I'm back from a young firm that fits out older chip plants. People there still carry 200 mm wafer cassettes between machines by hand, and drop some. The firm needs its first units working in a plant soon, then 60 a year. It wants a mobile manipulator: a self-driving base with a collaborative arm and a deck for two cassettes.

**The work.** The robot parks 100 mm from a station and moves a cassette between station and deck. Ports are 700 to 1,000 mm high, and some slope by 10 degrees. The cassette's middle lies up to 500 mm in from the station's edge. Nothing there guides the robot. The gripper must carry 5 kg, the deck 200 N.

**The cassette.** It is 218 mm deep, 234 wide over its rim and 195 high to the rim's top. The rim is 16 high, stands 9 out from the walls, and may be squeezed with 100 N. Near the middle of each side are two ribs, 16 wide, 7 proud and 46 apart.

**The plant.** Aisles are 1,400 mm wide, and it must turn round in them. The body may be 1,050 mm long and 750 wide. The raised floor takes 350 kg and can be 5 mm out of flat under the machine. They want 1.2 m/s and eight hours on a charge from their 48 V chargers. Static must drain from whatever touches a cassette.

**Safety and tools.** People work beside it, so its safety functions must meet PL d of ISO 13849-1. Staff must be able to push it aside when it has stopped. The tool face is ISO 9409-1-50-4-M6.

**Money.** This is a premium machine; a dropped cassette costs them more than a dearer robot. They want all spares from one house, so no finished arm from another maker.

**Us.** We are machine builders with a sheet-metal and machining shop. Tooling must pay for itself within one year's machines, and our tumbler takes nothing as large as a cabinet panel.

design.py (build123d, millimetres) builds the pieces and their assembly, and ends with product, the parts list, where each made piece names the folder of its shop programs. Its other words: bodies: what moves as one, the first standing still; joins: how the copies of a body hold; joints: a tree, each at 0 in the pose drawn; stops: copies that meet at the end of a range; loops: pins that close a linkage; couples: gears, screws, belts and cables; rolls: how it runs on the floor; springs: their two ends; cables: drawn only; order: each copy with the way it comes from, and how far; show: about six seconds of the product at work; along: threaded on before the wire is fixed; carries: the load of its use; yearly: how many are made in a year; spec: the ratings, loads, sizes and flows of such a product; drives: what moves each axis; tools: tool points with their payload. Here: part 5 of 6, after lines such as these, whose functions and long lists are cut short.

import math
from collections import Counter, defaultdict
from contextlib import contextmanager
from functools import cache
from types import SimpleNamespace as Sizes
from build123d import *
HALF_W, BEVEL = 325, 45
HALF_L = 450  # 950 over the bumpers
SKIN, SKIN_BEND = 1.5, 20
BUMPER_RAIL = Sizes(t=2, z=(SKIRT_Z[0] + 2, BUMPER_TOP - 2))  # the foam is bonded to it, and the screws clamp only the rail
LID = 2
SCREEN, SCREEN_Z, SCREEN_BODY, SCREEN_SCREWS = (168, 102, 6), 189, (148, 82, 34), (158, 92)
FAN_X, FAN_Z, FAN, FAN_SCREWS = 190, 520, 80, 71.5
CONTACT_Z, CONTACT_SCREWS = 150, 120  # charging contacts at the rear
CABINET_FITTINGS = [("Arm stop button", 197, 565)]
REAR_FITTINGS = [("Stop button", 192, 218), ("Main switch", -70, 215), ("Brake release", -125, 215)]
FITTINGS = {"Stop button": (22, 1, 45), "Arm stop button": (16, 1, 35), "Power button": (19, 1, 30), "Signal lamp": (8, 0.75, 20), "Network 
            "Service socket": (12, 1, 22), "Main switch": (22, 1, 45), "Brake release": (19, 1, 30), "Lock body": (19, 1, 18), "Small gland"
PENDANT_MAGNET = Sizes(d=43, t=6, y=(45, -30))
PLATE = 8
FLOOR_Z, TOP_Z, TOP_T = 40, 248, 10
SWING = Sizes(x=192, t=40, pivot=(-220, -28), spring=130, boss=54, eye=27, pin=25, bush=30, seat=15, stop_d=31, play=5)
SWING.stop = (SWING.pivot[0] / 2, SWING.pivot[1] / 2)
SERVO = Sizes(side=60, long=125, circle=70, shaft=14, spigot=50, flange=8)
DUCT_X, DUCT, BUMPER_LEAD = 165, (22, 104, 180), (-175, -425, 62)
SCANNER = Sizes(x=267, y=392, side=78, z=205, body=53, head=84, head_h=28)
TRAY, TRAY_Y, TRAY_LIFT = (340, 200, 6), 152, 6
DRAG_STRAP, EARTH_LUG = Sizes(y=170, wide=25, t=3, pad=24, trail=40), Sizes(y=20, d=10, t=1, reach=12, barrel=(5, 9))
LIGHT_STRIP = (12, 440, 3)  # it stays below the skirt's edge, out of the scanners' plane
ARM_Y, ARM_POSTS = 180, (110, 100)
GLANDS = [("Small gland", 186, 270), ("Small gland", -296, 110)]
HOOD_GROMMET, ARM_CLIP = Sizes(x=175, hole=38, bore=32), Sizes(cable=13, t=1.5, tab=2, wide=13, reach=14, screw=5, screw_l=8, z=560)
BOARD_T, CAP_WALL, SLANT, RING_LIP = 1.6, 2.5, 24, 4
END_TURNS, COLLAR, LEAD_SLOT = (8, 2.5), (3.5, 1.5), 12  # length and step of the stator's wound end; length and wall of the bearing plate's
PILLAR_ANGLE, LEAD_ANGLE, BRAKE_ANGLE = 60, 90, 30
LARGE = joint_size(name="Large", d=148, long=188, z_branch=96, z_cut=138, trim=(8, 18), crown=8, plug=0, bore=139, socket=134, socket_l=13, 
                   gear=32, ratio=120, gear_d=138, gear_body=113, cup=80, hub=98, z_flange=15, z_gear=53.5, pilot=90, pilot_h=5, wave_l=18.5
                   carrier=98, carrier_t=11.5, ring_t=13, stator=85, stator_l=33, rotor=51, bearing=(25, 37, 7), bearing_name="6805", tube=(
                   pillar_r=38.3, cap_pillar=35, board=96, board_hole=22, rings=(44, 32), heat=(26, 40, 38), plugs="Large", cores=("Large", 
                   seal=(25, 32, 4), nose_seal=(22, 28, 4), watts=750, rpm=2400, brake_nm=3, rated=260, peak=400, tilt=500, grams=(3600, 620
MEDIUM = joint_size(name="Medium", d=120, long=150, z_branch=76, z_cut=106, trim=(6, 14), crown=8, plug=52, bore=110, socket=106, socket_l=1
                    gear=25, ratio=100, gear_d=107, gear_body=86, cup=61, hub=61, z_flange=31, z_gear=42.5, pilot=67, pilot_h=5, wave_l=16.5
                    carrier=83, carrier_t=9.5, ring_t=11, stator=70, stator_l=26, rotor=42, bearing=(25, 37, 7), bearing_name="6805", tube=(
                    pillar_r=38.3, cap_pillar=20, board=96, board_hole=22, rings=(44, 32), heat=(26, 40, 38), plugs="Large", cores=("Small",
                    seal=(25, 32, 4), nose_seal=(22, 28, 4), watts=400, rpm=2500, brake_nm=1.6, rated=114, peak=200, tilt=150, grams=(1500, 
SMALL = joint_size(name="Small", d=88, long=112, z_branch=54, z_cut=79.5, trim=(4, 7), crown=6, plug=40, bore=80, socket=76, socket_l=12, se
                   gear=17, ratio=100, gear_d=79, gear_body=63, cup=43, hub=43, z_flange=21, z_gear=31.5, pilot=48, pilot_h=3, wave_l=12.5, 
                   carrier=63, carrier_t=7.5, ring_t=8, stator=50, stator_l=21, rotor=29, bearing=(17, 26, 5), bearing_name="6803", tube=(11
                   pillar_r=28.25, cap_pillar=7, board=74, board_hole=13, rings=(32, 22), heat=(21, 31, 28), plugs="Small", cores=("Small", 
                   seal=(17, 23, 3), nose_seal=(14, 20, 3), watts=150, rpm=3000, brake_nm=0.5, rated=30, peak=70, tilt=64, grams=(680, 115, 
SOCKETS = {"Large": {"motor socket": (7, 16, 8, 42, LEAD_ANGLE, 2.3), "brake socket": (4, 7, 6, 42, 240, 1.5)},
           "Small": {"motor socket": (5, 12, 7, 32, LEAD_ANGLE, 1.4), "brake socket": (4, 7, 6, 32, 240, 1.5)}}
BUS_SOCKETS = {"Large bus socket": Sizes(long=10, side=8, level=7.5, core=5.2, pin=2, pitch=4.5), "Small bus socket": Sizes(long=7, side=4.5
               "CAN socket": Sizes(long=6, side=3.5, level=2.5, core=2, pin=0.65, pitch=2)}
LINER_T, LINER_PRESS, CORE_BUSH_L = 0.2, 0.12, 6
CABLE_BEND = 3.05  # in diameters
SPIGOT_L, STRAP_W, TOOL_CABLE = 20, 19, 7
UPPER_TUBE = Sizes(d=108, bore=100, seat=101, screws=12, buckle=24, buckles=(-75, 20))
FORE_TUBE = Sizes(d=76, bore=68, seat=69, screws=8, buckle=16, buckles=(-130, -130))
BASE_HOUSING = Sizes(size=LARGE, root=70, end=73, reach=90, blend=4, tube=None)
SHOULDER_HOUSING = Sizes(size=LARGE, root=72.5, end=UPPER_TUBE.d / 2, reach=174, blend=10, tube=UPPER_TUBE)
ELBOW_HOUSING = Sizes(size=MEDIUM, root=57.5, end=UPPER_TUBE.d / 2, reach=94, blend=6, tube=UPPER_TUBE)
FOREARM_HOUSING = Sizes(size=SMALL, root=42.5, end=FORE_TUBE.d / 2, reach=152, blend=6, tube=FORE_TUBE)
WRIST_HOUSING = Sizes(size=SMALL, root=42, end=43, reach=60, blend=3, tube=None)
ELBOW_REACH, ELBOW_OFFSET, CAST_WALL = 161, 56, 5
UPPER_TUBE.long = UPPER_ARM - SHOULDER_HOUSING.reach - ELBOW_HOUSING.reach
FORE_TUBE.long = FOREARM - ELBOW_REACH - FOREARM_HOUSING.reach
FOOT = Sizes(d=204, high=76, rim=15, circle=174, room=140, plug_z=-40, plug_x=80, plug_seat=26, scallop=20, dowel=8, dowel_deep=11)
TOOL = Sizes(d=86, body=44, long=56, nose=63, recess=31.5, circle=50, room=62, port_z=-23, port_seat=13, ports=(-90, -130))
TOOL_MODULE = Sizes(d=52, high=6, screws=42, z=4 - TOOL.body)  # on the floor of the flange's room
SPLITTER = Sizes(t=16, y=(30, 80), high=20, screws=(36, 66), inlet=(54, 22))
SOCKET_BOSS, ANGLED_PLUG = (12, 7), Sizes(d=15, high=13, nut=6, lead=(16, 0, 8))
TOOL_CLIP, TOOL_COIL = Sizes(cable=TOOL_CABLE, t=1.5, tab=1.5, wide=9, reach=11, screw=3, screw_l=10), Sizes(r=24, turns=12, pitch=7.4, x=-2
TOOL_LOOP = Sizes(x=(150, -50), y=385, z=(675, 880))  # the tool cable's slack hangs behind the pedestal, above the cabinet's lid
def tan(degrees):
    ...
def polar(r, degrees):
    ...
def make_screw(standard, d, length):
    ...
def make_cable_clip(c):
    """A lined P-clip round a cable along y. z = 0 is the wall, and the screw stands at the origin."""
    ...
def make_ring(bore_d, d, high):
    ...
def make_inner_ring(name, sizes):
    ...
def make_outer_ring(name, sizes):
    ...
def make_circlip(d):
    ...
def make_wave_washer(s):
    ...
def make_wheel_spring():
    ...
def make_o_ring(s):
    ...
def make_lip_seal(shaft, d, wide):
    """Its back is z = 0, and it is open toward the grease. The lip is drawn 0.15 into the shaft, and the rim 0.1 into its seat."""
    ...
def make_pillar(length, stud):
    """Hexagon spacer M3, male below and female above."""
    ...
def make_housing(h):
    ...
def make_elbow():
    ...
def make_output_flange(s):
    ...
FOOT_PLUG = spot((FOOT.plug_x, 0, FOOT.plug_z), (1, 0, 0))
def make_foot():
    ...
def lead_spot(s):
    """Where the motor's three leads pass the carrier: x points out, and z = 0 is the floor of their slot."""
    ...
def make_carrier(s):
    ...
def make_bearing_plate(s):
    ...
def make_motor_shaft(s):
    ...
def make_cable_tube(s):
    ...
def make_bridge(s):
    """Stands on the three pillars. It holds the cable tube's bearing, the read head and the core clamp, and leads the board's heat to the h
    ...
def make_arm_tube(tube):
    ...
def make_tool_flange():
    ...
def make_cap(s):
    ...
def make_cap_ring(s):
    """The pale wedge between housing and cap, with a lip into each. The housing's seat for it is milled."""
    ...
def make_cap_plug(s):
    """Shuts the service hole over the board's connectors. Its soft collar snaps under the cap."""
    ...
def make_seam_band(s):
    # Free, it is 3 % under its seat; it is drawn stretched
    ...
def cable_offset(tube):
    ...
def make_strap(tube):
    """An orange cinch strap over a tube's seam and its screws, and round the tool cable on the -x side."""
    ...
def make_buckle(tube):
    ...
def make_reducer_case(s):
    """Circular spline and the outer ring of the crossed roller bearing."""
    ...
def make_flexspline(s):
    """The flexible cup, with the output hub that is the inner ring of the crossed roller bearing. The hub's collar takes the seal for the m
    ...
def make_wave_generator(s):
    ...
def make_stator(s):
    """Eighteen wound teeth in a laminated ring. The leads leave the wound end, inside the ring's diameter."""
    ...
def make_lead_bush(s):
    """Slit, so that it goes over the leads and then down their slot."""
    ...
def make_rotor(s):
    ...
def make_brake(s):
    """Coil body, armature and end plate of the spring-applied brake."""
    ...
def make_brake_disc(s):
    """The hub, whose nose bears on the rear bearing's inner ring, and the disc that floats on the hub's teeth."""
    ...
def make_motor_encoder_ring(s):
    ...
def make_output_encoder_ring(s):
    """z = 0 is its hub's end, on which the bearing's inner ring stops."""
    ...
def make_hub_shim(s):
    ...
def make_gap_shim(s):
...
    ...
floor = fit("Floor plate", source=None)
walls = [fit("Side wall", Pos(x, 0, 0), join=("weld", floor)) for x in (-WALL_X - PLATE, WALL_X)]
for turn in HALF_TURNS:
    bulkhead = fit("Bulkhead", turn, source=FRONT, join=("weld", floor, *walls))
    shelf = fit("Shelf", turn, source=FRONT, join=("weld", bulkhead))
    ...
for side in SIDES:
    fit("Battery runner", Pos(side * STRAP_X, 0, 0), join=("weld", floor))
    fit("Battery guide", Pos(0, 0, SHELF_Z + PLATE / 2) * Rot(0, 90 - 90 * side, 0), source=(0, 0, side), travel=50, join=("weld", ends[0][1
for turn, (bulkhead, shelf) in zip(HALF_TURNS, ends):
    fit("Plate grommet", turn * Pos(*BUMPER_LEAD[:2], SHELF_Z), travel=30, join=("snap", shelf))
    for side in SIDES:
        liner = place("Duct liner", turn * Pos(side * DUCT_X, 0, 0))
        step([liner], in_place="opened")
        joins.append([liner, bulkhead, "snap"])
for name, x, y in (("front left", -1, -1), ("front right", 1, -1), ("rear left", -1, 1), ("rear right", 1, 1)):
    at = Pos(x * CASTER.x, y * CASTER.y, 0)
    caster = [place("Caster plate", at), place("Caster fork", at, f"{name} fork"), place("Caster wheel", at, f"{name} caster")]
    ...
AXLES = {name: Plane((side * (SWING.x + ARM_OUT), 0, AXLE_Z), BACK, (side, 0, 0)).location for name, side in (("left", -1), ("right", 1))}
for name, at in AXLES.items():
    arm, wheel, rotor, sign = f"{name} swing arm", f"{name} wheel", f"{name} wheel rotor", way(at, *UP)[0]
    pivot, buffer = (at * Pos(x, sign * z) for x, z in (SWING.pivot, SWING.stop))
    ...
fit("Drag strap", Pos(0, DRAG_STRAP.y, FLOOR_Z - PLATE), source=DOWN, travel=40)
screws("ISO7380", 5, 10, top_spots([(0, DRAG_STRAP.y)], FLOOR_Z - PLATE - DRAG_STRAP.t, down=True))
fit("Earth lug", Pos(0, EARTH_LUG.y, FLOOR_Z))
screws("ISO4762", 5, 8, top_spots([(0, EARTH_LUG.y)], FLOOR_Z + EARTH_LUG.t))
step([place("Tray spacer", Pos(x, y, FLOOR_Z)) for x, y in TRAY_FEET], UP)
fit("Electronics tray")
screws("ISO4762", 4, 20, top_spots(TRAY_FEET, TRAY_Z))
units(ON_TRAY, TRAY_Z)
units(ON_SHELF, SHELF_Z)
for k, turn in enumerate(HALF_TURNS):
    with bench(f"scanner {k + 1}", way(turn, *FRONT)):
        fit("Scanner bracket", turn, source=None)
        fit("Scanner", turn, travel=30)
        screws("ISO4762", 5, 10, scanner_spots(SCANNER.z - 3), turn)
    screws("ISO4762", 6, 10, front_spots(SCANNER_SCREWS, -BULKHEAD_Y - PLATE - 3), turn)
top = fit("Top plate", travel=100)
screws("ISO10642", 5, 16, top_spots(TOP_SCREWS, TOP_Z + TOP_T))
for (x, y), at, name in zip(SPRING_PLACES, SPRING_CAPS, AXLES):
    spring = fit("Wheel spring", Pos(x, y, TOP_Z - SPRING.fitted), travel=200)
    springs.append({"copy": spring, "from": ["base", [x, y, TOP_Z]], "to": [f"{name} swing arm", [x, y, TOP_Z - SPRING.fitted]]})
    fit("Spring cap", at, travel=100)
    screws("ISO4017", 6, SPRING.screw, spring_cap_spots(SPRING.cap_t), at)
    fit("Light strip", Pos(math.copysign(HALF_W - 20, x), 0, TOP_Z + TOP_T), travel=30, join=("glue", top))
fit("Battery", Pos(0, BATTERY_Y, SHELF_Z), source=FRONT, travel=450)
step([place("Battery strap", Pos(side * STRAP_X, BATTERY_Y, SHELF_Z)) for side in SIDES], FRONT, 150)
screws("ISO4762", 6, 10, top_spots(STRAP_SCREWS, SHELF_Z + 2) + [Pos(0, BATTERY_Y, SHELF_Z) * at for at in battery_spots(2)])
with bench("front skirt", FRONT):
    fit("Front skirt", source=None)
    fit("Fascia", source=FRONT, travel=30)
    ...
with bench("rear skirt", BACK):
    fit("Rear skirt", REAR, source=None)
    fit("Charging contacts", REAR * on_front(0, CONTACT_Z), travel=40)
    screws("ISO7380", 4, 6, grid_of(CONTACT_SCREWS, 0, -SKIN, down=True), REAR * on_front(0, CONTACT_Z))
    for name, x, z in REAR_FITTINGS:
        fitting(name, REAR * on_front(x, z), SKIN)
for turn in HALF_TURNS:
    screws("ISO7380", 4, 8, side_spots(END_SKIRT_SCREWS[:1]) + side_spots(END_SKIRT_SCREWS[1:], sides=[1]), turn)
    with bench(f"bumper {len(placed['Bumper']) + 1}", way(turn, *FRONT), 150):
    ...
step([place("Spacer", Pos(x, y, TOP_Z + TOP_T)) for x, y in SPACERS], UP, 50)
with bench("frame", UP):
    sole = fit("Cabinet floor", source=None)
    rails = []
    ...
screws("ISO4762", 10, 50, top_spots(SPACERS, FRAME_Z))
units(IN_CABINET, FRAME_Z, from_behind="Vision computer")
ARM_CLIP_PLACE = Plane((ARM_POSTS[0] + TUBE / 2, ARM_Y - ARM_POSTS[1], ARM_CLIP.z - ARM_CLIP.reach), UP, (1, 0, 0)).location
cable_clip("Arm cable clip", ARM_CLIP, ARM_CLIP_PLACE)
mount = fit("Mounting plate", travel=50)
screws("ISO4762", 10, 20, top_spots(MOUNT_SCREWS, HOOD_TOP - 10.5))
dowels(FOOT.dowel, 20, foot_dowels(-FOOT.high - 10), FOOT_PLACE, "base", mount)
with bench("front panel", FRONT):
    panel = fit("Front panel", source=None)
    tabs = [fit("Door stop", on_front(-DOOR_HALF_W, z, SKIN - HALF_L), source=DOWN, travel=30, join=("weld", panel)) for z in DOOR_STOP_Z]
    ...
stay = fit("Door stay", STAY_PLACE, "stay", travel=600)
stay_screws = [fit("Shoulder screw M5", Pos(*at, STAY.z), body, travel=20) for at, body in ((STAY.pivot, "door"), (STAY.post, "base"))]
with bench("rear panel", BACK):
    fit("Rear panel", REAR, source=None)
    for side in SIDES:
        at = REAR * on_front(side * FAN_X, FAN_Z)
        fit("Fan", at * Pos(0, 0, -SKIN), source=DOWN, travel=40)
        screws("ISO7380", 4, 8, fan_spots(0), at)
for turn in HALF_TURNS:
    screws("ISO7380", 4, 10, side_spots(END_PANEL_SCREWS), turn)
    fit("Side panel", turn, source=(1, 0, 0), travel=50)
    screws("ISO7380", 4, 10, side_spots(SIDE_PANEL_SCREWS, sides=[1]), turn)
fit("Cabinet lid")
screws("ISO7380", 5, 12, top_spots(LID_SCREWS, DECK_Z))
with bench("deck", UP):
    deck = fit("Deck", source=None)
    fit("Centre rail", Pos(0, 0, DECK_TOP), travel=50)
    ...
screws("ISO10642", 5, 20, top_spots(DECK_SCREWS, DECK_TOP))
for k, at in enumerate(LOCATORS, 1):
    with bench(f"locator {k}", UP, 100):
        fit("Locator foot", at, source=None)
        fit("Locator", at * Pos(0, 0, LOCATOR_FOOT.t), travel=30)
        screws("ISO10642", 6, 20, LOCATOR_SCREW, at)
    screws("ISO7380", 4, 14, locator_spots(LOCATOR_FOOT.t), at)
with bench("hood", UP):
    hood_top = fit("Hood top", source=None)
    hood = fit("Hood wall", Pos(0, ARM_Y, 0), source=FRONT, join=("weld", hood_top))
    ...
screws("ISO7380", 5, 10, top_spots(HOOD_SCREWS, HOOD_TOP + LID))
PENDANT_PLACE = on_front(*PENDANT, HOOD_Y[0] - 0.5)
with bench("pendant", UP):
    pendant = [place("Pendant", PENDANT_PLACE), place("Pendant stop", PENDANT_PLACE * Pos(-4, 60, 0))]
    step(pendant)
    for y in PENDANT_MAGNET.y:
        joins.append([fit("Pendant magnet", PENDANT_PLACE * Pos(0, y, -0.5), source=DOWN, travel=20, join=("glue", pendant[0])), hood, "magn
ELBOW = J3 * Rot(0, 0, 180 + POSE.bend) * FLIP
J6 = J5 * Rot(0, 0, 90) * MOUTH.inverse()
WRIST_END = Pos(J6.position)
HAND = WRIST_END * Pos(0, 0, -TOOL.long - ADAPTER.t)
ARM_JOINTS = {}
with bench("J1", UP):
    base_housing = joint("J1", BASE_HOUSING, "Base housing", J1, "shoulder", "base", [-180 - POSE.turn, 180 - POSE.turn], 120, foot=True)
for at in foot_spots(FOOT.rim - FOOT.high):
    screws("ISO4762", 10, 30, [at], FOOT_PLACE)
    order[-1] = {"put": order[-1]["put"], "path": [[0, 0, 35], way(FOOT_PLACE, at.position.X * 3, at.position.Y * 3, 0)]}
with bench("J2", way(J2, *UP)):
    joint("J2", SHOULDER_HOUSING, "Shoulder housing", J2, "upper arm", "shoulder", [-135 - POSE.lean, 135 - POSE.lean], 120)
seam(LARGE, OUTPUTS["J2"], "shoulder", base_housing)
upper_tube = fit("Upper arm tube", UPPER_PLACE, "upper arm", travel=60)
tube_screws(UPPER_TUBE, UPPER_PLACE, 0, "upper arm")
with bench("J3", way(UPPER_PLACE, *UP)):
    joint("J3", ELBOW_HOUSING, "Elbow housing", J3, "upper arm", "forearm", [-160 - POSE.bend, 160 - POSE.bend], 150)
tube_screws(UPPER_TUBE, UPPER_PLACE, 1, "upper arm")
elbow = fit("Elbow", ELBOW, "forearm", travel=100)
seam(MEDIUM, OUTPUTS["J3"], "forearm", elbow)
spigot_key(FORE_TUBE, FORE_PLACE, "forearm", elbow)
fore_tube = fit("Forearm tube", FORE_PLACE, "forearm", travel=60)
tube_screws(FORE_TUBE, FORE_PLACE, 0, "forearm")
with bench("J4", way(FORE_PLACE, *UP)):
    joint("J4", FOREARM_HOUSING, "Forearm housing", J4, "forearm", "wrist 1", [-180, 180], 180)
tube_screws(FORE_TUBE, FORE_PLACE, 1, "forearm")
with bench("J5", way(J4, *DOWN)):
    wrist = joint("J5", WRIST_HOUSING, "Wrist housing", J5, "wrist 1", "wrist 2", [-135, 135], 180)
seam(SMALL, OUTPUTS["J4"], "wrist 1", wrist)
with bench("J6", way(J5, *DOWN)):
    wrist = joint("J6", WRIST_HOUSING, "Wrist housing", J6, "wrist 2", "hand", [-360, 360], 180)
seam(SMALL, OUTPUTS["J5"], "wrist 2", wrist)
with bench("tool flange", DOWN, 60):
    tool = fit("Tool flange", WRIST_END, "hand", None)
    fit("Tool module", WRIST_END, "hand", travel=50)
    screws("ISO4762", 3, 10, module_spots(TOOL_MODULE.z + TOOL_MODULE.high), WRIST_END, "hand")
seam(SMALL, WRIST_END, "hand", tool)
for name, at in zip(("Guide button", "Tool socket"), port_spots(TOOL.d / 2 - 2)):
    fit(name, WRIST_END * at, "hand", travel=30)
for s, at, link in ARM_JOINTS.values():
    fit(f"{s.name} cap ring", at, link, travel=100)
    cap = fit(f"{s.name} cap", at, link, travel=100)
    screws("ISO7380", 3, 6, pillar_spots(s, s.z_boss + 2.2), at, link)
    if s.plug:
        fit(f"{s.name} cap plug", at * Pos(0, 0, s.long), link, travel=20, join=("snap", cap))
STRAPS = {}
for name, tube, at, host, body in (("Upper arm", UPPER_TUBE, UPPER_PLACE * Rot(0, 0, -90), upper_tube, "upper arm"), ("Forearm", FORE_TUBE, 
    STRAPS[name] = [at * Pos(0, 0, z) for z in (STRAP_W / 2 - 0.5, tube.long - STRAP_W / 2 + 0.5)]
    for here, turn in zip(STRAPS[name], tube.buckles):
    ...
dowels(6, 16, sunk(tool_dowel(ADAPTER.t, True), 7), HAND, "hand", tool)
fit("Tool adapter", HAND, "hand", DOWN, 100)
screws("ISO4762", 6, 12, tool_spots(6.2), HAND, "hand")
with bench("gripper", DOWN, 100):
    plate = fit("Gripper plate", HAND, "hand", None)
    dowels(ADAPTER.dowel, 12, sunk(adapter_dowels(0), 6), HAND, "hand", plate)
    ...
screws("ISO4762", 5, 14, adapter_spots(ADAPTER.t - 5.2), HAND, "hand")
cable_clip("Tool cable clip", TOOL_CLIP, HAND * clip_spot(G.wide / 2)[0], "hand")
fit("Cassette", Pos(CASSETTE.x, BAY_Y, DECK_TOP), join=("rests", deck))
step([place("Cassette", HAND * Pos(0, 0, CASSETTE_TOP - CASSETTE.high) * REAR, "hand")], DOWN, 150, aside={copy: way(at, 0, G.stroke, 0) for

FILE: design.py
# ---------------------------------------------------------------- Cables
# Rails. Battery, isolator, contactor and drives are wired in single cores, plus and minus: 8 across is 16 mm2, 6 is 10 mm2, and 4 is 6 mm2.
# The arm's cores are fine-stranded, with a thin wall for 180 C: 5.2 across is 10 mm2, and 2.2 is 1.5 mm2.
#   48 V, 100 A fuse, 16 mm2: battery (LiFePO4, 50 Ah, with BMS and fuse) > fuse block > main switch (150 A) > fuse block.
#     Each branch there has its fuse: charging contacts 50 A, charging socket 25 A, converter 10 A, the arm controller's rescue input 2 A.
#   48 V for the drives, 16 mm2: fuse block > both poles of the contactor (150 A) > drive fuses > each wheel drive (30 A, 6 mm2) and the arm controller (50 A, 10 mm2).
#     The safety controller lets the base drive only while the arm rests, so the rail takes the wheels' 30 A (90 A peak) or the arm's 50 A (80 A peak, for a second).
#   48 V in the arm, 50 A, 80 A peak, 10 mm2, with CAN: arm controller > foot plug > the boards of J1, J2 and J3 in turn, through the hollow shafts. All six motors at their rated power take 49 A.
#     From a 15 A fuse on the board of J3 it goes on in 1.5 mm2 to the wrist (10 A rated, 18 A peak) and the tool module. Each board has a fuse of its own, and makes its own 12 V and 3.3 V.
#     The controller's electronic breaker cuts a short at 120 A; behind it, the boards' ceramic fuses break 1000 A.
#   24 V, 15 A, not cut by a stop: fuse block > converter > 2.5 mm2 > logic fuses, with a branch for each load.
#     4 A in 0.75 mm2 (4 across): safety controller with the scanners, arm controller's logic, each computer. 2 A in 0.34 mm2 (3 across): each wheel drive's logic and brake, network switch, each fan, and through the reserve battery the brake release.
#   24 V for the tool, 3 A, cut by every stop: the arm controller's safety-switched output > tool cable, strapped along the arm > splitter > gripper motor and camera. Their data goes back by the network switch.
#   Static: the screens of arm cable and tool cable bond foot and gripper > arm controller > earth lead > chassis > drag strap and conductive tyres > floor. Deck, cassette guides, fingers and pads are dissipative.
# Loads
#   Wheel motors, with their brakes and encoders: one hybrid cable each, from their wheel drive; the drives hang on the navigation computer's CAN. Each encoder's second channel: safety controller.
#   Arm motors: three leads each, to the bridge on their joint's board (16 A rated, 23 A peak on the largest). The two encoders of a joint: by the read head's header, one to each of the board's processors.
#   Arm brakes, 48 V: the brake socket, through two transistors in series, one for each processor; the coil's voltage is read back, so a failed one is found.
#   Scanners: supply, two stop outputs and choice of field by the safety controller. Their scans go by Ethernet to the network switch, as do safety controller, arm controller and both computers.
#   Screen, power button, lamps, network and service sockets, light strips and the battery's BMS: navigation computer. Guide button and tool socket: the tool module, which ends the arm's bus.
# Stops. All four stop buttons, both bumpers and both scanners are wired straight to the safety controller; it passes the pendant's keys on to the arm controller.
#   It reads both wheels' speed, chooses the scanners' fields by it, and holds docking to 0.1 m/s. Both processors of each joint must get its permit every 10 ms, as a safety telegram on the arm's CAN.
#   A stop button or a bumper: the drives brake, then wheel drives and joints go to safe torque off, the contactor drops and is read back, the tool supply is cut and all brakes close. The gripper's screw keeps the cassette.
#   A scanner: base, arm and gripper halt on a watched ramp and stand watched, the tool supply is cut, and work goes on when the field is clear. A wheel or joint that leaves ramp or standstill trips the stop above.
#   Brake release: the key opens only the wheels' brakes, and stays turned while the robot is pushed. The safety controller then keeps the contactor open.
#     With a flat battery the reserve battery feeds the key, and the contactor is open for want of 24 V.
#   Freeing the arm: while the pendant's enabling key is held, the rescue input puts 48 V on the bus past the open contactor. The chosen joint shorts its windings, so that it sinks
#     by under 5 degrees a second, and opens its brake for 1 degree at each press. With a flat battery this works from a charger in the charging socket.
# Light strips, arm motors and the earth lead also have single cores; every other cable holds all the cores of its load. In base and cabinet the cables are tied into looms; the ties are left out
cables = []
RED, ORANGE, GREY, JET = "red plastic", "orange plastic", "grey plastic", "black rubber"


def cable(d, finish, *corners, bend=0):
    """Lays a cable through corners, each a point of the base or (body, point). It bends to 3 diameters, or as softly as the corners allow up to the radius bend."""
    body, at = zip(*((c[0], Vector(c[1])) if isinstance(c[0], str) else ("base", Vector(c)) for c in corners))
    legs = [b - a for a, b in zip(at, at[1:])]
    ways = [leg.normalized() for leg in legs]
    stations = [(body[0], at[0], ways[0])]
    for k in range(1, len(legs)):
        half = tan(ways[k - 1].get_angle(ways[k]) / 2)
        back = max(CABLE_BEND * d * half, min(bend * half, 0.48 * legs[k - 1].length, 0.48 * legs[k].length))
        stations += [(body[k], at[k] - ways[k - 1] * back, ways[k - 1]), (body[k], at[k] + ways[k] * back, ways[k])] if back > 0.1 else [(body[k], at[k], ways[k])]
    stations.append((body[-1], at[-1], ways[-1]))
    cables.append({"d": d, "finish": finish, "through": [[name, [round(v, 2) for v in p], [round(v, 4) for v in u]] for name, p, u in stations]})


def on(body, frame, *points):
    return [(body, point(frame, *p)) for p in points]


def port(name, k, level, copy=0):
    """From a unit's terminal straight up to a level."""
    x, y, z = point(placed[name][copy], *terminal(name, k))
    return [(x, y, z), (x, y, level)]


def tail(name, copy, out):
    """To the back of a panel fitting, from so far behind it."""
    return [point(placed[name][copy], 0, 0, -FITTINGS[name][2] - far) for far in (out, 0)]


def duct(x, z, *ys):
    """Along the base, through the slot in a bulkhead."""
    return [(x, y, z) for y in ys]


def to(name, k, level, copy=0):
    return port(name, k, level, copy)[::-1]


FUSES, BRANCHES, LOGIC, NAV, SAFETY, DRIVE, ARM_BOX = "Fuse block", "Drive fuses", "Logic fuses", "Navigation computer", "Safety controller", "Wheel drive", "Arm controller"
INNER, OUTER = DUCT_X - 5, DUCT_X + 5
RISER = 225

# Supply, 48 V
for name, k, colour in (("plus", 6, RED), ("minus", 7, JET)):
    x, y, z = point(placed["Battery"][0], *battery_plug(name))
    cable(8, colour, (x, y, z), *duct(OUTER, z, y, 358), (-45, 358, z), *to(FUSES, k, z))
for k, x in ((1, 5), (2, -5)):
    behind = -FITTINGS["Main switch"][2]
    cable(8, RED, *port(FUSES, k, REAR_FITTINGS[1][2] + x), *on("base", placed["Main switch"][0], (-x, x, behind - 25 - x), (-x, x, behind)))
for k, x, level, colour in ((3, 30, 198, RED), (4, -30, 188, JET)):
    cable(6, colour, *port(FUSES, k, level), (x, 412, level), (x, 412, CONTACT_Z), (x, HALF_L - 12, CONTACT_Z))
cable(7, JET, *port(FUSES, 8, 180), (-100, 290, 180), (-100, 200, 180), (INNER, 30, 180), (INNER, -380, 180), (131, -380, 140), *tail("Charging socket", 0, 24))
cable(6, JET, *port(FUSES, 10, 204), *to("Converter", 0, 204))
cable(4, JET, *port(FUSES, 0, 226), (-12, RISER, 226), (-12, RISER, 570), *to(ARM_BOX, 7, 570))
x, y, z = point(placed["Earth lug"][0], 0, EARTH_LUG.reach, EARTH_LUG.barrel[1])
cable(4, "#7fae2e plastic", (x, y, z), (x, y, 234), (72, 100, 234), (72, 100, 515), *to(ARM_BOX, 8, 515))
for k, pole, colour in ((5, 0, RED), (9, 1, JET)):
    cable(8, colour, *port(FUSES, k, 178), *to("Contactor", 2 + pole, 178))
    cable(8, colour, *port("Contactor", pole, 174 + 10 * pole), *to(BRANCHES, pole, 174 + 10 * pole))
    x, level = 8 * pole - 50, 530 - 8 * pole
    cable(6, colour, *port(BRANCHES, 2 + pole, 236), (x + 20, 290, 236), (x, RISER - 15, 236), (x, RISER - 15, level), *to(ARM_BOX, pole, level))
    for copy, side in enumerate(SIDES):
        level = 192 + 5 * pole
        cable(4, colour, *port(BRANCHES, 4 + 2 * copy + pole, level), *duct(side * 126, level, 290, 240), *to(DRIVE, 5 + pole, level, copy))

# Supply, 24 V
cable(7, JET, *port("Converter", 1, 228), (-60, 352, 228), *to(LOGIC, 10, 228))
cable(4, JET, *port(LOGIC, 8, 202), (30, 230, 202), *to(SAFETY, 10, 202))
cable(4, JET, *port(LOGIC, 7, 170), (46, 250, 170), *to(NAV, 8, 170))
cable(4, JET, *port(LOGIC, 6, 184), (30, RISER - 20, 184), (30, RISER - 20, 508), *to(ARM_BOX, 5, 508))
cable(4, JET, *port(LOGIC, 5, 188), (50, RISER, 188), (50, RISER, 400), *to("Vision computer", 1, 400))
cable(3, JET, *port(LOGIC, 4, 180), (62, RISER - 10, 180), (62, RISER - 10, 360), *to("Network switch", 0, 360))
for k, side in ((3, -1), (2, 1)):
    x, y, z = side * 40, HALF_L - 14, FAN_Z - 30
    cable(3, JET, *port(LOGIC, k, 224 + 2 * side), (x, RISER + 8, 224 + 2 * side), (x, RISER + 8, z), (x, y, z), (side * (FAN_X - FAN / 2), y, z))
for copy, (k, side) in enumerate(zip((9, 1), SIDES)):
    cable(3, JET, *port(LOGIC, k, 174), *duct(side * 118, 174, 285, 200), *to(DRIVE, 3, 174, copy))


def release(x, y):
    """From one of the brake release's four terminals."""
    return on("base", placed["Brake release"][0], *((x, y, -FITTINGS["Brake release"][2] - far) for far in (0, 25)))


cable(3, JET, *port(LOGIC, 0, 186), *to("Reserve battery", 1, 186))
cable(3, JET, *release(4, -4), (121, 395, 180), *to("Reserve battery", 0, 180))
for copy, side in enumerate(SIDES):
    level = REAR_FITTINGS[2][2] - 4 * side
    cable(3, GREY, *release(-4 * side, -4 * side), *duct(side * 133, level, 300, 240), *to(DRIVE, 4, level, copy))
cable(3, GREY, *release(-4, 4), (100, RISER, 219), (80, 110, 210), *to(SAFETY, 15, 210))

# Wheels
for copy, (name, side) in enumerate(zip(AXLES, SIDES)):
    plug, encoder = (point(AXLES[name], SERVO.side / 2 + 7, 8 * side, MOTOR_Z - SERVO.long + far) for far in (30, 18))
    cable(4, GREY, *port(SAFETY, 16 * copy, 180), (*encoder[:2], 180), (f"{name} swing arm", encoder))
    cable(7, ORANGE, *port(DRIVE, 0, 190, copy), (*plug[:2], 190), (f"{name} swing arm", plug))
    cable(3, GREY, *port(DRIVE, 1, 176, copy), *to(SAFETY, 5 + 6 * copy, 176))
    cable(3, GREY, *port(DRIVE, 2, 172, copy), *to(NAV, 12 * copy, 172))

# Stop circuit. What goes to the rear is turned
for copy, (turn, (scanner, bumper, button)) in enumerate(zip(HALF_TURNS, ((4, 2, 12), (13, 14, 3)))):
    y = port(SAFETY, 0, 0)[0][1] * (1 - 2 * copy)
    face = SCANNER.side / 2 / math.sqrt(2)
    cable(5, GREY, *port(SAFETY, scanner, 226 - 10 * copy), *on("base", turn, (-OUTER, y, 226 - 10 * copy), (-OUTER, SCANNER.x - SCANNER.y - OUTER, 226 - 10 * copy), (face - SCANNER.x, face - SCANNER.y, 226 - 10 * copy)))
    x, front, z = BUMPER_LEAD
    cable(3, JET, *port(SAFETY, bumper, 156), *on("base", turn, (-OUTER, y, 156), (-OUTER, -400, 156), (x, front, 156), (x, front, z), (x, -HALF_L - BUMPER_RAIL.t, z)))
    cable(4, GREY, *port(SAFETY, button, 218), *on("base", turn, (OUTER, y, 218), (OUTER, -350, 218)), *tail("Stop button", copy, 20))
cable(3, GREY, *port(SAFETY, 6, 166), *duct(-INNER, 166, 40, 385), *to("Contactor", 4, 166))
cable(5, GREY, *port(SAFETY, 8, 185), (0, 120, 185), (-27, 125, 512), *to(ARM_BOX, 2, 512))
cable(4, GREY, *port(SAFETY, 9, 210), (15, 115, 210), (15, 115, CABINET_FITTINGS[0][2] + 20), (197, -300, CABINET_FITTINGS[0][2] + 20), *tail("Arm stop button", 0, 30))

(_, px, py), top_of_pendant = GLANDS[1], point(PENDANT_PLACE, 0, 85, 16)
cable(5, JET, *port(SAFETY, 7, 208), (-60, 118, 208), (-60, 118, 545), (-230, py, 545), (-230, py, 660), (px, py, 760), (px, py, 925), (*top_of_pendant[:2], 925), top_of_pendant, bend=40)

# Signals
x, y, z = point(placed["Battery"][0], *battery_plug("data"))
cable(4, GREY, (x, y, z), *duct(INNER, z, y, 100), *to(NAV, 6, z))
cable(5, GREY, *port(NAV, 4, 196), *duct(-INNER, 196, 110, -372), (-30, -372, 196), (-30, SCREEN_BODY[2] - HALF_L - SKIN, 196))
for k, name, copy, side, level in ((1, "Power button", 0, -1, 172), (2, "Signal lamp", 0, -1, 180), (3, "Signal lamp", 1, -1, 188), (10, "Network socket", 0, 1, 198), (11, "Service socket", 0, 1, 190)):
    end = tail(name, copy, 25)
    cable(3, GREY, *port(NAV, k, level), *duct(side * INNER, level, 100, -385), (*end[0][:2], level), *end)
for k, side in ((5, -1), (9, 1)):
    z = TOP_Z + TOP_T + LIGHT_STRIP[2] / 2
    for y, colour in ((193, RED), (197, JET)):
        cable(2, colour, *((x, start + (y - 195) / 2, level) for x, start, level in port(NAV, k, 230)), (side * 90, y, 230), (side * 90, y, z), (side * (HALF_W - 26), y, z))
cable(5, GREY, *port(NAV, 7, 380), (80, 200, 380), *to("Network switch", 1, 380))
cable(5, GREY, *port("Network switch", 3, 410), (190, 235, 410), (60, 235, 410), *to("Vision computer", 0, 410))
cable(5, GREY, *port("Network switch", 2, 540), (10, 150, 540), *to(ARM_BOX, 4, 540))
cable(5, GREY, *port(SAFETY, 1, 236), (-72, 135, 236), (-72, 135, 425), *to("Network switch", 4, 425))
for copy, (turn, z, y, riser) in enumerate(zip(HALF_TURNS, (210, 225), (100, -180), ((-72, 175), (72, 180)))):
    socket = point(SCANNER_PLACE, SCANNER.side / 2, -20, z - SCANNER.z)
    level = 440 + 15 * copy
    cable(5, GREY, *on("base", turn, socket, (-INNER, socket[1] - socket[0] - INNER, z), (-INNER, y, z)), (*riser, z), (*riser, level), *to("Network switch", 5 + copy, level))

# Through the arm
(x, y, z), plug = point(ARM_CLIP_PLACE, ARM_CLIP.reach, 0, ARM_CLIP.cable / 2 + ARM_CLIP.t), point(FOOT_PLACE * FOOT_PLUG, 0, 0, FOOT_PLUG_ENDS[1])
riser = plug[0] + 40
cable(ARM_CLIP.cable, JET, *port(ARM_BOX, 3, z), (x, -100, z), (x, y + 40, z), (riser, ARM_Y, z), (riser, ARM_Y, plug[2]), plug)


def through(name, k, out):
    """One core of the bus, from its socket through the core clamp and down a joint's cable tube. The three twist in its liner, between the clamp and the bush or the tool module's potting."""
    s, at, link = ARM_JOINTS[name]
    (socket, mouth), (_, x, y) = tube_sockets(s)[k], bundle(s.cores[0])[k]
    level = s.z_board + BOARD_T + BUS_SOCKETS[socket].level
    return on(link, at, (mouth.position.X, mouth.position.Y, level), (x, y, level)) + on(out, at, (x, y, CORE_BUSH_L - s.socket_l), (x, y, -s.socket_l - 3))


def branch_out(name, k):
    """One core of the bus, from its socket down past the board's rim, to the middle of the housing's branch."""
    s, at, link = ARM_JOINTS[name]
    (socket, mouth), (_, up, y), core = branch_sockets(s)[k], bundle(s.cores[1])[k], BUS_SOCKETS[f"{s.cores[1]} bus socket"].core
    x, level = max(s.mouths[1] + 3.1 * core, s.carrier / 2 + core / 2 + 1.5), s.z_board + BOARD_T + BUS_SOCKETS[socket].level
    return on(link, at, (s.mouths[1], mouth.position.Y, level), (x, mouth.position.Y, level), (x, y, s.z_branch + up))


z = TOOL_MODULE.z + TOOL_MODULE.high
for k, colour in enumerate((RED, GREY, JET)):
    (heavy, x, y), (light, u, v) = bundle("Large")[k], bundle("Small")[k]
    heavy, light = BUS_SOCKETS[heavy].core, BUS_SOCKETS[light].core
    cable(heavy, colour, *through("J1", k, "base"), *on("base", FOOT_PLACE, (x, y, FOOT.plug_z + x), (FOOT.plug_x + FOOT_PLUG_ENDS[0], y, FOOT.plug_z + x)))
    cable(heavy, colour, *branch_out("J1", k), *through("J2", k, "shoulder")[::-1])
    cable(heavy, colour, *branch_out("J2", k), *branch_out("J3", k)[::-1])
    cable(light, colour, *through("J3", k, "forearm"), *on("forearm", ELBOW, (-u, v, 40), (50, v, ELBOW_OFFSET + u)), *branch_out("J4", k)[::-1])
    cable(light, colour, *through("J4", k, "wrist 1"), *branch_out("J5", k)[::-1])
    cable(light, colour, *through("J5", k, "wrist 2"), *branch_out("J6", k)[::-1])
    cable(light, colour, *through("J6", k, "hand"), *on("hand", J6, (u, v, z)))
for angle in TOOL.ports:
    cable(2.5, GREY, *on("hand", WRIST_END * Rot(0, 0, angle), (14, 0, z), (14, 0, TOOL.port_z), (TOOL.room / 2, 0, TOOL.port_z)))
for name, (s, at, link) in ARM_JOINTS.items():
    motor, brake = (SOCKETS[s.plugs][kind] for kind in ("motor socket", "brake socket"))
    r, z, mouth = s.carrier / 2 + motor[5] + 2.5, lead_spot(s).position.Z + LEAD_SLOT / 2, s.z_board - motor[2]
    for y in (k * (motor[5] + 0.1) for k in (-1, 0, 1)):
        cable(motor[5], JET, *on(link, at * Rot(0, 0, LEAD_ANGLE), (s.stator / 2 - END_TURNS[1], y, z), (r, y, z), (r, y, s.z_brake + 2), (motor[3], y, mouth - 7), (motor[3], y, mouth)))
    cable(brake[5], RED, *on(link, at * Rot(0, 0, brake[4]), (s.brake / 2, 0, s.z_brake + 7), (brake[3], 0, s.z_brake + 7), (brake[3], 0, s.z_board - brake[2])))

# The tool cable hangs in a loop behind the pedestal, which gives what J1 and J2 wind up together. It runs under the four straps and arches over the elbow.
# Behind the tool flange it is a retractile coil of 1800, which pays out the 680 that the wrist winds up at most, and draws it back. A clip takes its pull off the plug
(_, gx, gy), upper, fore = GLANDS[0], -cable_offset(UPPER_TUBE), -cable_offset(FORE_TUBE)
(low, high), (near, far) = STRAPS["Upper arm"], STRAPS["Forearm"]
x, (y, plug), clip_x, quarters = SPLITTER_X, SPLITTER.inlet, G.wide / 2 + TOOL_CLIP.t + TOOL_CABLE / 2, 4 * TOOL_COIL.turns - 2
coil = [Vector(TOOL_COIL.x + TOOL_COIL.pitch * k / 4, TOOL_COIL.y, TOOL_COIL.z) + Vector(0, *polar(TOOL_COIL.r * math.sqrt(2), 90 * k - 45)) for k in range(quarters)]
slack = [(TOOL_LOOP.x[i], TOOL_LOOP.y, TOOL_LOOP.z[k]) for i, k in ((0, 1), (0, 0), (1, 0), (1, 1))]
cable(TOOL_CABLE, JET, *port(ARM_BOX, 6, 578), (45, 222, 578), (140, 222, 578), (gx, gy, 578), (gx, gy, 800), (gx, gy, 880), (gx, gy, 905), (150, 325, 905), *slack,
      *on("upper arm", low, (-92, 0, -245), (-92, 0, -140), (upper - 5, 0, -35), (upper, 0, -STRAP_W / 2)), *on("upper arm", high, (upper, 0, STRAP_W / 2), (upper - 2, 0, 30), (-76, 0, 110), (-45, 30, 190)),
      *on("forearm", near, (-112, -30, -125), (fore - 6, 0, -40), (fore, 0, -STRAP_W / 2)), *on("forearm", far, (fore, 0, STRAP_W / 2), (fore - 2, 0, 30), (-54, 0, 125), (-52, 0, 190), (0, 0, 222)),
      *on("hand", HAND, (-62, -10, coil[0].Z), (TOOL_COIL.x - 3, y, coil[0].Z), *coil, (coil[-1].X, y, coil[-1].Z), (coil[-1].X, y, 28), (clip_x, y, 16)),
      *on("hand", HAND, (clip_x, y, -G.deep / 2), (clip_x, y, -G.deep - 14), (x, y, -G.deep - 14), (x, y, -SPLITTER.high - plug)), bend=90)
to_motor, to_camera = (point(at, *ANGLED_PLUG.lead) for at in (MOTOR_SOCKET, CAMERA_SOCKET))
cable(4, JET, *on("hand", HAND, (to_motor[0], SPLITTER.y[0], -9), (*to_motor[:2], -9), to_motor))
y = SPLITTER.y[1] - 5
cable(4, JET, *on("hand", HAND, (x, y, 0), (x, y, to_camera[2]), (to_camera[0], y, to_camera[2]), to_camera))


def copies(name, piece):
    return [at * piece for at in placed[name]]


if __name__ == "__main__":
    assembly = Compound(children=[
        *copies("Floor plate", make_floor_plate()),  # Floor plate
        *copies("Side wall", make_side_wall()),  # Side wall
        *copies("Bulkhead", make_bulkhead()),  # Bulkhead
        *copies("Shelf", make_shelf()),  # Shelf
        *copies("Gusset", make_gusset()),  # Gusset
        *copies("Bumper lug", make_bumper_lug()),  # Bumper lug
        *copies("Battery runner", make_battery_runner()),  # Battery runner
        *copies("Battery guide", make_battery_guide()),  # Battery guide
        *copies("Plate grommet", make_grommet(12, 7, PLATE)),  # Plate grommet
        *copies("Duct liner", make_duct_liner()),  # Duct liner
        *copies("Caster plate", make_caster_plate()),  # Caster plate
        *copies("Caster fork", make_caster_fork()),  # Caster fork
        *copies("Caster wheel", make_caster_wheel()),  # Caster wheel
        *copies("Pivot pin", make_pivot_pin()),  # Pivot pin
        *copies("End washer", make_end_washer()),  # End washer
        *copies("Swing stop", make_ring(SWING.pin, SWING.stop_d, SWING.t)),  # Swing stop
        *copies("Swing arm", make_swing_arm()),  # Swing arm
        *copies("Pivot bush", make_pivot_bush()),  # Pivot bush
        *copies("Gearbox", make_gearbox()),  # Gearbox
        *copies("Planet carrier", make_planet_carrier()),  # Planet carrier
        *copies("Sun gear", make_sun_gear()),  # Sun gear
        *copies("Wheel motor", make_servo()),  # Wheel motor
        *copies("Wheel rotor", make_servo_rotor()),  # Wheel rotor
        *copies("Drive wheel", make_wheel()),  # Drive wheel
        *copies("Drag strap", make_drag_strap()),  # Drag strap
        *copies("Earth lug", make_earth_lug()),  # Earth lug
        *copies("Tray spacer", make_ring(4.5, 10, TRAY_LIFT)),  # Tray spacer
        *copies("Electronics tray", make_tray()),  # Electronics tray
        *copies("Wheel drive", make_unit("Wheel drive")),  # Wheel drive
        *copies("Navigation computer", make_unit("Navigation computer")),  # Navigation computer
        *copies("Safety controller", make_unit("Safety controller")),  # Safety controller
        *copies("Converter", make_unit("Converter")),  # Converter
        *copies("Logic fuses", make_unit("Logic fuses")),  # Logic fuses
        *copies("Contactor", make_unit("Contactor")),  # Contactor
        *copies("Fuse block", make_unit("Fuse block")),  # Fuse block
        *copies("Drive fuses", make_unit("Drive fuses")),  # Drive fuses
        *copies("Reserve battery", make_unit("Reserve battery")),  # Reserve battery
        *copies("Scanner bracket", make_scanner_bracket()),  # Scanner bracket
        *copies("Scanner", make_scanner()),  # Scanner
        *copies("Top plate", make_top_plate()),  # Top plate
        *copies("Wheel spring", make_wheel_spring()),  # Wheel spring
        *copies("Spring cap", make_spring_cap()),  # Spring cap
        *copies("Light strip", make_light_strip()),  # Light strip
        *copies("Battery", make_battery()),  # Battery
        *copies("Battery strap", make_battery_strap()),  # Battery strap
        *copies("Front skirt", make_front_skirt()),  # Front skirt
        *copies("Fascia", make_fascia()),  # Fascia
        *copies("Screen", make_screen()),  # Screen
        *copies("Screen glass", make_screen_glass()),  # Screen glass
        *copies("Stop button", make_fitting("Stop button")),  # Stop button
        *copies("Power button", make_fitting("Power button")),  # Power button
        *copies("Signal lamp", make_fitting("Signal lamp")),  # Signal lamp
        *copies("Network socket", make_fitting("Network socket")),  # Network socket
        *copies("Service socket", make_fitting("Service socket")),  # Service socket
        *copies("Charging socket", make_fitting("Charging socket")),  # Charging socket
        *copies("Rear skirt", make_rear_skirt()),  # Rear skirt
        *copies("Charging contacts", make_contact_block()),  # Charging contacts
        *copies("Main switch", make_fitting("Main switch")),  # Main switch
        *copies("Brake release", make_fitting("Brake release")),  # Brake release
        *copies("Bumper rail", make_bumper_rail()),  # Bumper rail
        *copies("Bumper", make_bumper()),  # Bumper
        *copies("Side skirt", make_side_skirt()),  # Side skirt
        *copies("Rub strip", make_rub_strip()),  # Rub strip
        *copies("Spacer", make_spacer()),  # Spacer
        *copies("Cabinet floor", make_cabinet_floor()),  # Cabinet floor
        *copies("Corner post", make_frame_tube("Corner post")),  # Corner post
        *copies("Side rail", make_frame_tube("Side rail")),  # Side rail
        *copies("Front rail", make_frame_tube("Front rail")),  # Front rail
        *copies("Cross rail", make_frame_tube("Cross rail")),  # Cross rail
        *copies("Arm post", make_frame_tube("Arm post")),  # Arm post
        *copies("Head plate", make_head_plate()),  # Head plate
        *copies("Arm controller", make_unit("Arm controller")),  # Arm controller
        *copies("Vision computer", make_unit("Vision computer")),  # Vision computer
        *copies("Network switch", make_unit("Network switch")),  # Network switch
        *copies("Mounting plate", make_mounting_plate()),  # Mounting plate
        *copies("Front panel", make_front_panel()),  # Front panel
        *copies("Door stop", make_door_stop()),  # Door stop
        *copies("Hinge frame leaf", make_hinge_frame_leaf()),  # Hinge frame leaf
        *copies("Hinge door leaf", make_hinge_door_leaf()),  # Hinge door leaf
        *copies("Door", make_door()),  # Door
        *copies("Stay lug", make_stay_lug()),  # Stay lug
        *copies("Stay post", make_stay_post()),  # Stay post
        *copies("Door stay", make_door_stay()),  # Door stay
        *copies("Lock body", make_fitting("Lock body")),  # Lock body
        *copies("Lock barrel", make_lock_barrel()),  # Lock barrel
        *copies("Lock cam", make_lock_cam()),  # Lock cam
        *copies("Lock washer", make_ring(4.3, 9, 0.8)),  # Lock washer
        *copies("Arm stop button", make_fitting("Arm stop button")),  # Arm stop button
        *copies("Rear panel", make_rear_panel()),  # Rear panel
        *copies("Fan", make_fan()),  # Fan
        *copies("Side panel", make_side_panel()),  # Side panel
        *copies("Cabinet lid", make_cabinet_lid()),  # Cabinet lid
        *copies("Deck", make_deck()),  # Deck
        *copies("Centre rail", make_centre_rail()),  # Centre rail
        *copies("Wafer stop", make_wafer_stop()),  # Wafer stop
        *copies("Stop tie", make_stop_tie()),  # Stop tie
        *copies("Locator foot", make_locator_foot()),  # Locator foot
        *copies("Locator", make_locator()),  # Locator
        *copies("Hood top", make_hood_top()),  # Hood top
        *copies("Hood wall", make_hood_wall()),  # Hood wall
        *copies("Hood grommet", make_grommet(HOOD_GROMMET.hole, HOOD_GROMMET.bore, LID)),  # Hood grommet
        *copies("Arm cable clip", make_cable_clip(ARM_CLIP)),  # Arm cable clip
        *copies("Small gland", make_fitting("Small gland")),  # Small gland
        *copies("Pendant", make_pendant()),  # Pendant
        *copies("Pendant stop", make_pendant_button()),  # Pendant stop
        *copies("Pendant magnet", make_ring(0, PENDANT_MAGNET.d, PENDANT_MAGNET.t)),  # Pendant magnet
        *copies("Base housing", make_housing(BASE_HOUSING)),  # Base housing
        *copies("Large motor carrier", make_carrier(LARGE)),  # Large motor carrier
        *copies("Large stator", make_stator(LARGE)),  # Large stator
        *copies("Large lead bush", make_lead_bush(LARGE)),  # Large lead bush
        *copies("Large motor shaft", make_motor_shaft(LARGE)),  # Large motor shaft
        *copies("Large rotor", make_rotor(LARGE)),  # Large rotor
        *copies("Bearing 6805 inner", make_inner_ring("6805", LARGE.bearing)),  # Bearing 6805 inner
        *copies("Bearing 6805 outer", make_outer_ring("6805", LARGE.bearing)),  # Bearing 6805 outer
        *copies("Large bearing plate", make_bearing_plate(LARGE)),  # Large bearing plate
        *copies("Wave washer 6805", make_wave_washer(LARGE)),  # Wave washer 6805
        *copies("Large brake", make_brake(LARGE)),  # Large brake
        *copies("Large brake disc", make_brake_disc(LARGE)),  # Large brake disc
        *copies("Large motor encoder ring", make_motor_encoder_ring(LARGE)),  # Large motor encoder ring
        *copies("Circlip 24", make_circlip(24)),  # Circlip 24
        *copies("Large circular spline", make_reducer_case(LARGE)),  # Large circular spline
        *copies("Large flexspline", make_flexspline(LARGE)),  # Large flexspline
        *copies("Large wave generator", make_wave_generator(LARGE)),  # Large wave generator
        *copies("Large shaft seal", make_lip_seal(*LARGE.seal)),  # Large shaft seal
        *copies("Large nose seal", make_lip_seal(*LARGE.nose_seal)),  # Large nose seal
        *copies("Large hub shim", make_hub_shim(LARGE)),  # Large hub shim
        *copies("Large encoder shim", make_gap_shim(LARGE)),  # Large encoder shim
        *copies("Foot", make_foot()),  # Foot
        *copies("Large cable tube", make_cable_tube(LARGE)),  # Large cable tube
        *copies("Large dust seal", make_o_ring(LARGE)),  # Large dust seal
        *copies("Foot plug", make_foot_plug()),  # Foot plug
        *copies("Large output encoder ring", make_output_encoder_ring(LARGE)),  # Large output encoder ring
        *copies("Bearing 6703 inner", make_inner_ring("6703", LARGE.tube_bearing)),  # Bearing 6703 inner
        *copies("Bearing 6703 outer", make_outer_ring("6703", LARGE.tube_bearing)),  # Bearing 6703 outer
        *copies("Large encoder bridge", make_bridge(LARGE)),  # Large encoder bridge
        *copies("Large heat pad", make_heat_pad(LARGE)),  # Large heat pad
        *copies("Large encoder head", make_encoder_head(LARGE)),  # Large encoder head
        *copies("Large driver board", make_driver_board(LARGE)),  # Large driver board
        *copies("Large core clamp", make_core_clamp(LARGE)),  # Large core clamp
        *copies("Large tube liner", make_tube_liner(LARGE)),  # Large tube liner
        *copies("Large core bush", make_core_bush(LARGE)),  # Large core bush
        *copies("Large bus socket", make_bus_socket("Large bus socket")),  # Large bus socket
        *copies("CAN socket", make_bus_socket("CAN socket")),  # CAN socket
        *copies("Large motor socket", make_socket("Large", "motor socket")),  # Large motor socket
        *copies("Large brake socket", make_socket("Large", "brake socket")),  # Large brake socket

        *copies("Large cap ring", make_cap_ring(LARGE)),  # Large cap ring
        *copies("Large cap", make_cap(LARGE)),  # Large cap
        *copies("Shoulder housing", make_housing(SHOULDER_HOUSING)),  # Shoulder housing
        *copies("Large output flange", make_output_flange(LARGE)),  # Large output flange
        *copies("Large seam band", make_seam_band(LARGE)),  # Large seam band
        *copies("Upper arm tube", make_arm_tube(UPPER_TUBE)),  # Upper arm tube
        *copies("Elbow housing", make_housing(ELBOW_HOUSING)),  # Elbow housing
        *copies("Medium motor carrier", make_carrier(MEDIUM)),  # Medium motor carrier
        *copies("Medium stator", make_stator(MEDIUM)),  # Medium stator
        *copies("Medium motor shaft", make_motor_shaft(MEDIUM)),  # Medium motor shaft
        *copies("Medium rotor", make_rotor(MEDIUM)),  # Medium rotor
        *copies("Medium bearing plate", make_bearing_plate(MEDIUM)),  # Medium bearing plate
        *copies("Medium brake", make_brake(MEDIUM)),  # Medium brake
        *copies("Medium brake disc", make_brake_disc(MEDIUM)),  # Medium brake disc
        *copies("Medium motor encoder ring", make_motor_encoder_ring(MEDIUM)),  # Medium motor encoder ring
        *copies("Medium circular spline", make_reducer_case(MEDIUM)),  # Medium circular spline
        *copies("Medium flexspline", make_flexspline(MEDIUM)),  # Medium flexspline
        *copies("Medium wave generator", make_wave_generator(MEDIUM)),  # Medium wave generator
        *copies("Medium output flange", make_output_flange(MEDIUM)),  # Medium output flange
        *copies("Medium cable tube", make_cable_tube(MEDIUM)),  # Medium cable tube
        *copies("Medium dust seal", make_o_ring(MEDIUM)),  # Medium dust seal
        *copies("Medium output encoder ring", make_output_encoder_ring(MEDIUM)),  # Medium output encoder ring
        *copies("Medium encoder head", make_encoder_head(MEDIUM)),  # Medium encoder head
        *copies("Medium driver board", make_driver_board(MEDIUM)),  # Medium driver board
        *copies("Medium core clamp", make_core_clamp(MEDIUM)),  # Medium core clamp
        *copies("Medium tube liner", make_tube_liner(MEDIUM)),  # Medium tube liner
        *copies("Medium core bush", make_core_bush(MEDIUM)),  # Medium core bush
        *copies("Medium cap ring", make_cap_ring(MEDIUM)),  # Medium cap ring
        *copies("Medium cap", make_cap(MEDIUM)),  # Medium cap
        *copies("Medium cap plug", make_cap_plug(MEDIUM)),  # Medium cap plug
        *copies("Elbow", make_elbow()),  # Elbow
        *copies("Medium seam band", make_seam_band(MEDIUM)),  # Medium seam band
        *copies("Forearm tube", make_arm_tube(FORE_TUBE)),  # Forearm tube
        *copies("Forearm housing", make_housing(FOREARM_HOUSING)),  # Forearm housing
        *copies("Small motor carrier", make_carrier(SMALL)),  # Small motor carrier
        *copies("Small stator", make_stator(SMALL)),  # Small stator
        *copies("Small lead bush", make_lead_bush(SMALL)),  # Small lead bush
        *copies("Small motor shaft", make_motor_shaft(SMALL)),  # Small motor shaft
        *copies("Small rotor", make_rotor(SMALL)),  # Small rotor
        *copies("Bearing 6803 inner", make_inner_ring("6803", SMALL.bearing)),  # Bearing 6803 inner
        *copies("Bearing 6803 outer", make_outer_ring("6803", SMALL.bearing)),  # Bearing 6803 outer
        *copies("Small bearing plate", make_bearing_plate(SMALL)),  # Small bearing plate
        *copies("Wave washer 6803", make_wave_washer(SMALL)),  # Wave washer 6803
        *copies("Small brake", make_brake(SMALL)),  # Small brake
        *copies("Small brake disc", make_brake_disc(SMALL)),  # Small brake disc
        *copies("Small motor encoder ring", make_motor_encoder_ring(SMALL)),  # Small motor encoder ring
        *copies("Circlip 16", make_circlip(16)),  # Circlip 16
        *copies("Small circular spline", make_reducer_case(SMALL)),  # Small circular spline
        *copies("Small flexspline", make_flexspline(SMALL)),  # Small flexspline
        *copies("Small wave generator", make_wave_generator(SMALL)),  # Small wave generator
        *copies("Small shaft seal", make_lip_seal(*SMALL.seal)),  # Small shaft seal
        *copies("Small nose seal", make_lip_seal(*SMALL.nose_seal)),  # Small nose seal
        *copies("Small hub shim", make_hub_shim(SMALL)),  # Small hub shim
        *copies("Small encoder shim", make_gap_shim(SMALL)),  # Small encoder shim
        *copies("Small output flange", make_output_flange(SMALL)),  # Small output flange
        *copies("Small cable tube", make_cable_tube(SMALL)),  # Small cable tube
        *copies("Small dust seal", make_o_ring(SMALL)),  # Small dust seal
        *copies("Small output encoder ring", make_output_encoder_ring(SMALL)),  # Small output encoder ring
        *copies("Bearing 6700 inner", make_inner_ring("6700", SMALL.tube_bearing)),  # Bearing 6700 inner
        *copies("Bearing 6700 outer", make_outer_ring("6700", SMALL.tube_bearing)),  # Bearing 6700 outer
        *copies("Small encoder bridge", make_bridge(SMALL)),  # Small encoder bridge
        *copies("Small heat pad", make_heat_pad(SMALL)),  # Small heat pad
        *copies("Small encoder head", make_encoder_head(SMALL)),  # Small encoder head
        *copies("Small driver board", make_driver_board(SMALL)),  # Small driver board
        *copies("Small core clamp", make_core_clamp(SMALL)),  # Small core clamp
        *copies("Small tube liner", make_tube_liner(SMALL)),  # Small tube liner
        *copies("Small core bush", make_core_bush(SMALL)),  # Small core bush
        *copies("Small bus socket", make_bus_socket("Small bus socket")),  # Small bus socket
        *copies("Small motor socket", make_socket("Small", "motor socket")),  # Small motor socket
        *copies("Small brake socket", make_socket("Small", "brake socket")),  # Small brake socket
        *copies("Small cap ring", make_cap_ring(SMALL)),  # Small cap ring
        *copies("Small cap", make_cap(SMALL)),  # Small cap
        *copies("Small cap plug", make_cap_plug(SMALL)),  # Small cap plug
        *copies("Wrist housing", make_housing(WRIST_HOUSING)),  # Wrist housing
        *copies("Small seam band", make_seam_band(SMALL)),  # Small seam band
        *copies("Tool flange", make_tool_flange()),  # Tool flange
        *copies("Tool module", make_tool_module()),  # Tool module
        *copies("Guide button", make_tool_port()),  # Guide button
        *copies("Tool socket", make_tool_port()),  # Tool socket
        *copies("Upper arm strap", make_strap(UPPER_TUBE)),  # Upper arm strap
        *copies("Strap buckle", make_buckle(UPPER_TUBE)),  # Strap buckle
        *copies("Forearm strap", make_strap(FORE_TUBE)),  # Forearm strap
        *copies("Forearm buckle", make_buckle(FORE_TUBE)),  # Forearm buckle
        *copies("Tool adapter", make_tool_adapter()),  # Tool adapter
        *copies("Gripper plate", make_gripper_plate()),  # Gripper plate
        *copies("Motor bracket", make_motor_bracket()),  # Motor bracket
        *copies("Gripper motor", make_stepper()),  # Gripper motor
        *copies("Lead screw", make_lead_screw()),  # Lead screw
        *copies("Linear rail", make_linear_rail()),  # Linear rail
        *copies("Carriage", make_carriage()),  # Carriage
        *copies("Jaw", make_jaw()),  # Jaw
        *copies("Lead nut", make_lead_nut()),  # Lead nut
        *copies("Gripper cover", make_gripper_cover()),  # Gripper cover
        *copies("Camera mount", make_camera_mount()),  # Camera mount
        *copies("Camera", make_camera()),  # Camera
        *copies("Splitter", make_splitter()),  # Splitter
        *copies("Angled plug", make_angled_plug()),  # Angled plug
        *copies("Tool cable clip", make_cable_clip(TOOL_CLIP)),  # Tool cable clip
        *copies("End plate", make_end_plate()),  # End plate
        *copies("Cheek", make_cheek()),  # Cheek
        *copies("Finger", make_finger()),  # Finger
        *copies("Finger pad", make_finger_pad()),  # Finger pad
        *copies("Cassette", make_cassette()),  # Cassette
        *copies("Board pillar M3x22", make_pillar(22, 5)),  # Board pillar M3x22
        *copies("Board pillar M3x24", make_pillar(24, 5)),  # Board pillar M3x24
        *copies("Board pillar M3x27", make_pillar(27, 5)),  # Board pillar M3x27
        *copies("Button screw M3x6", make_screw("ISO7380", 3, 6)),  # Button screw M3x6
        *copies("Button screw M3x8", make_screw("ISO7380", 3, 8)),  # Button screw M3x8
        *copies("Button screw M3x25", make_screw("ISO7380", 3, 25)),  # Button screw M3x25
        *copies("Button screw M4x6", make_screw("ISO7380", 4, 6)),  # Button screw M4x6
        *copies("Button screw M4x8", make_screw("ISO7380", 4, 8)),  # Button screw M4x8
        *copies("Button screw M4x10", make_screw("ISO7380", 4, 10)),  # Button screw M4x10
        *copies("Button screw M4x14", make_screw("ISO7380", 4, 14)),  # Button screw M4x14
        *copies("Button screw M5x10", make_screw("ISO7380", 5, 10)),  # Button screw M5x10
        *copies("Button screw M5x12", make_screw("ISO7380", 5, 12)),  # Button screw M5x12
        *copies("Button screw M6x12", make_screw("ISO7380", 6, 12)),  # Button screw M6x12
        *copies("Cap pillar M3x7", make_pillar(7, 10)),  # Cap pillar M3x7
        *copies("Cap pillar M3x20", make_pillar(20, 10)),  # Cap pillar M3x20
        *copies("Cap pillar M3x35", make_pillar(35, 10)),  # Cap pillar M3x35
        *copies("Cap screw M2x8", make_screw("ISO4762", 2, 8)),  # Cap screw M2x8
        *copies("Cap screw M3x10", make_screw("ISO4762", 3, 10)),  # Cap screw M3x10
        *copies("Cap screw M3x12", make_screw("ISO4762", 3, 12)),  # Cap screw M3x12
        *copies("Cap screw M3x14", make_screw("ISO4762", 3, 14)),  # Cap screw M3x14
        *copies("Cap screw M3x18", make_screw("ISO4762", 3, 18)),  # Cap screw M3x18
        *copies("Cap screw M3x20", make_screw("ISO4762", 3, 20)),  # Cap screw M3x20
        *copies("Cap screw M3x25", make_screw("ISO4762", 3, 25)),  # Cap screw M3x25
        *copies("Cap screw M3x30", make_screw("ISO4762", 3, 30)),  # Cap screw M3x30
        *copies("Cap screw M4x8", make_screw("ISO4762", 4, 8)),  # Cap screw M4x8
        *copies("Cap screw M4x16", make_screw("ISO4762", 4, 16)),  # Cap screw M4x16
        *copies("Cap screw M4x20", make_screw("ISO4762", 4, 20)),  # Cap screw M4x20
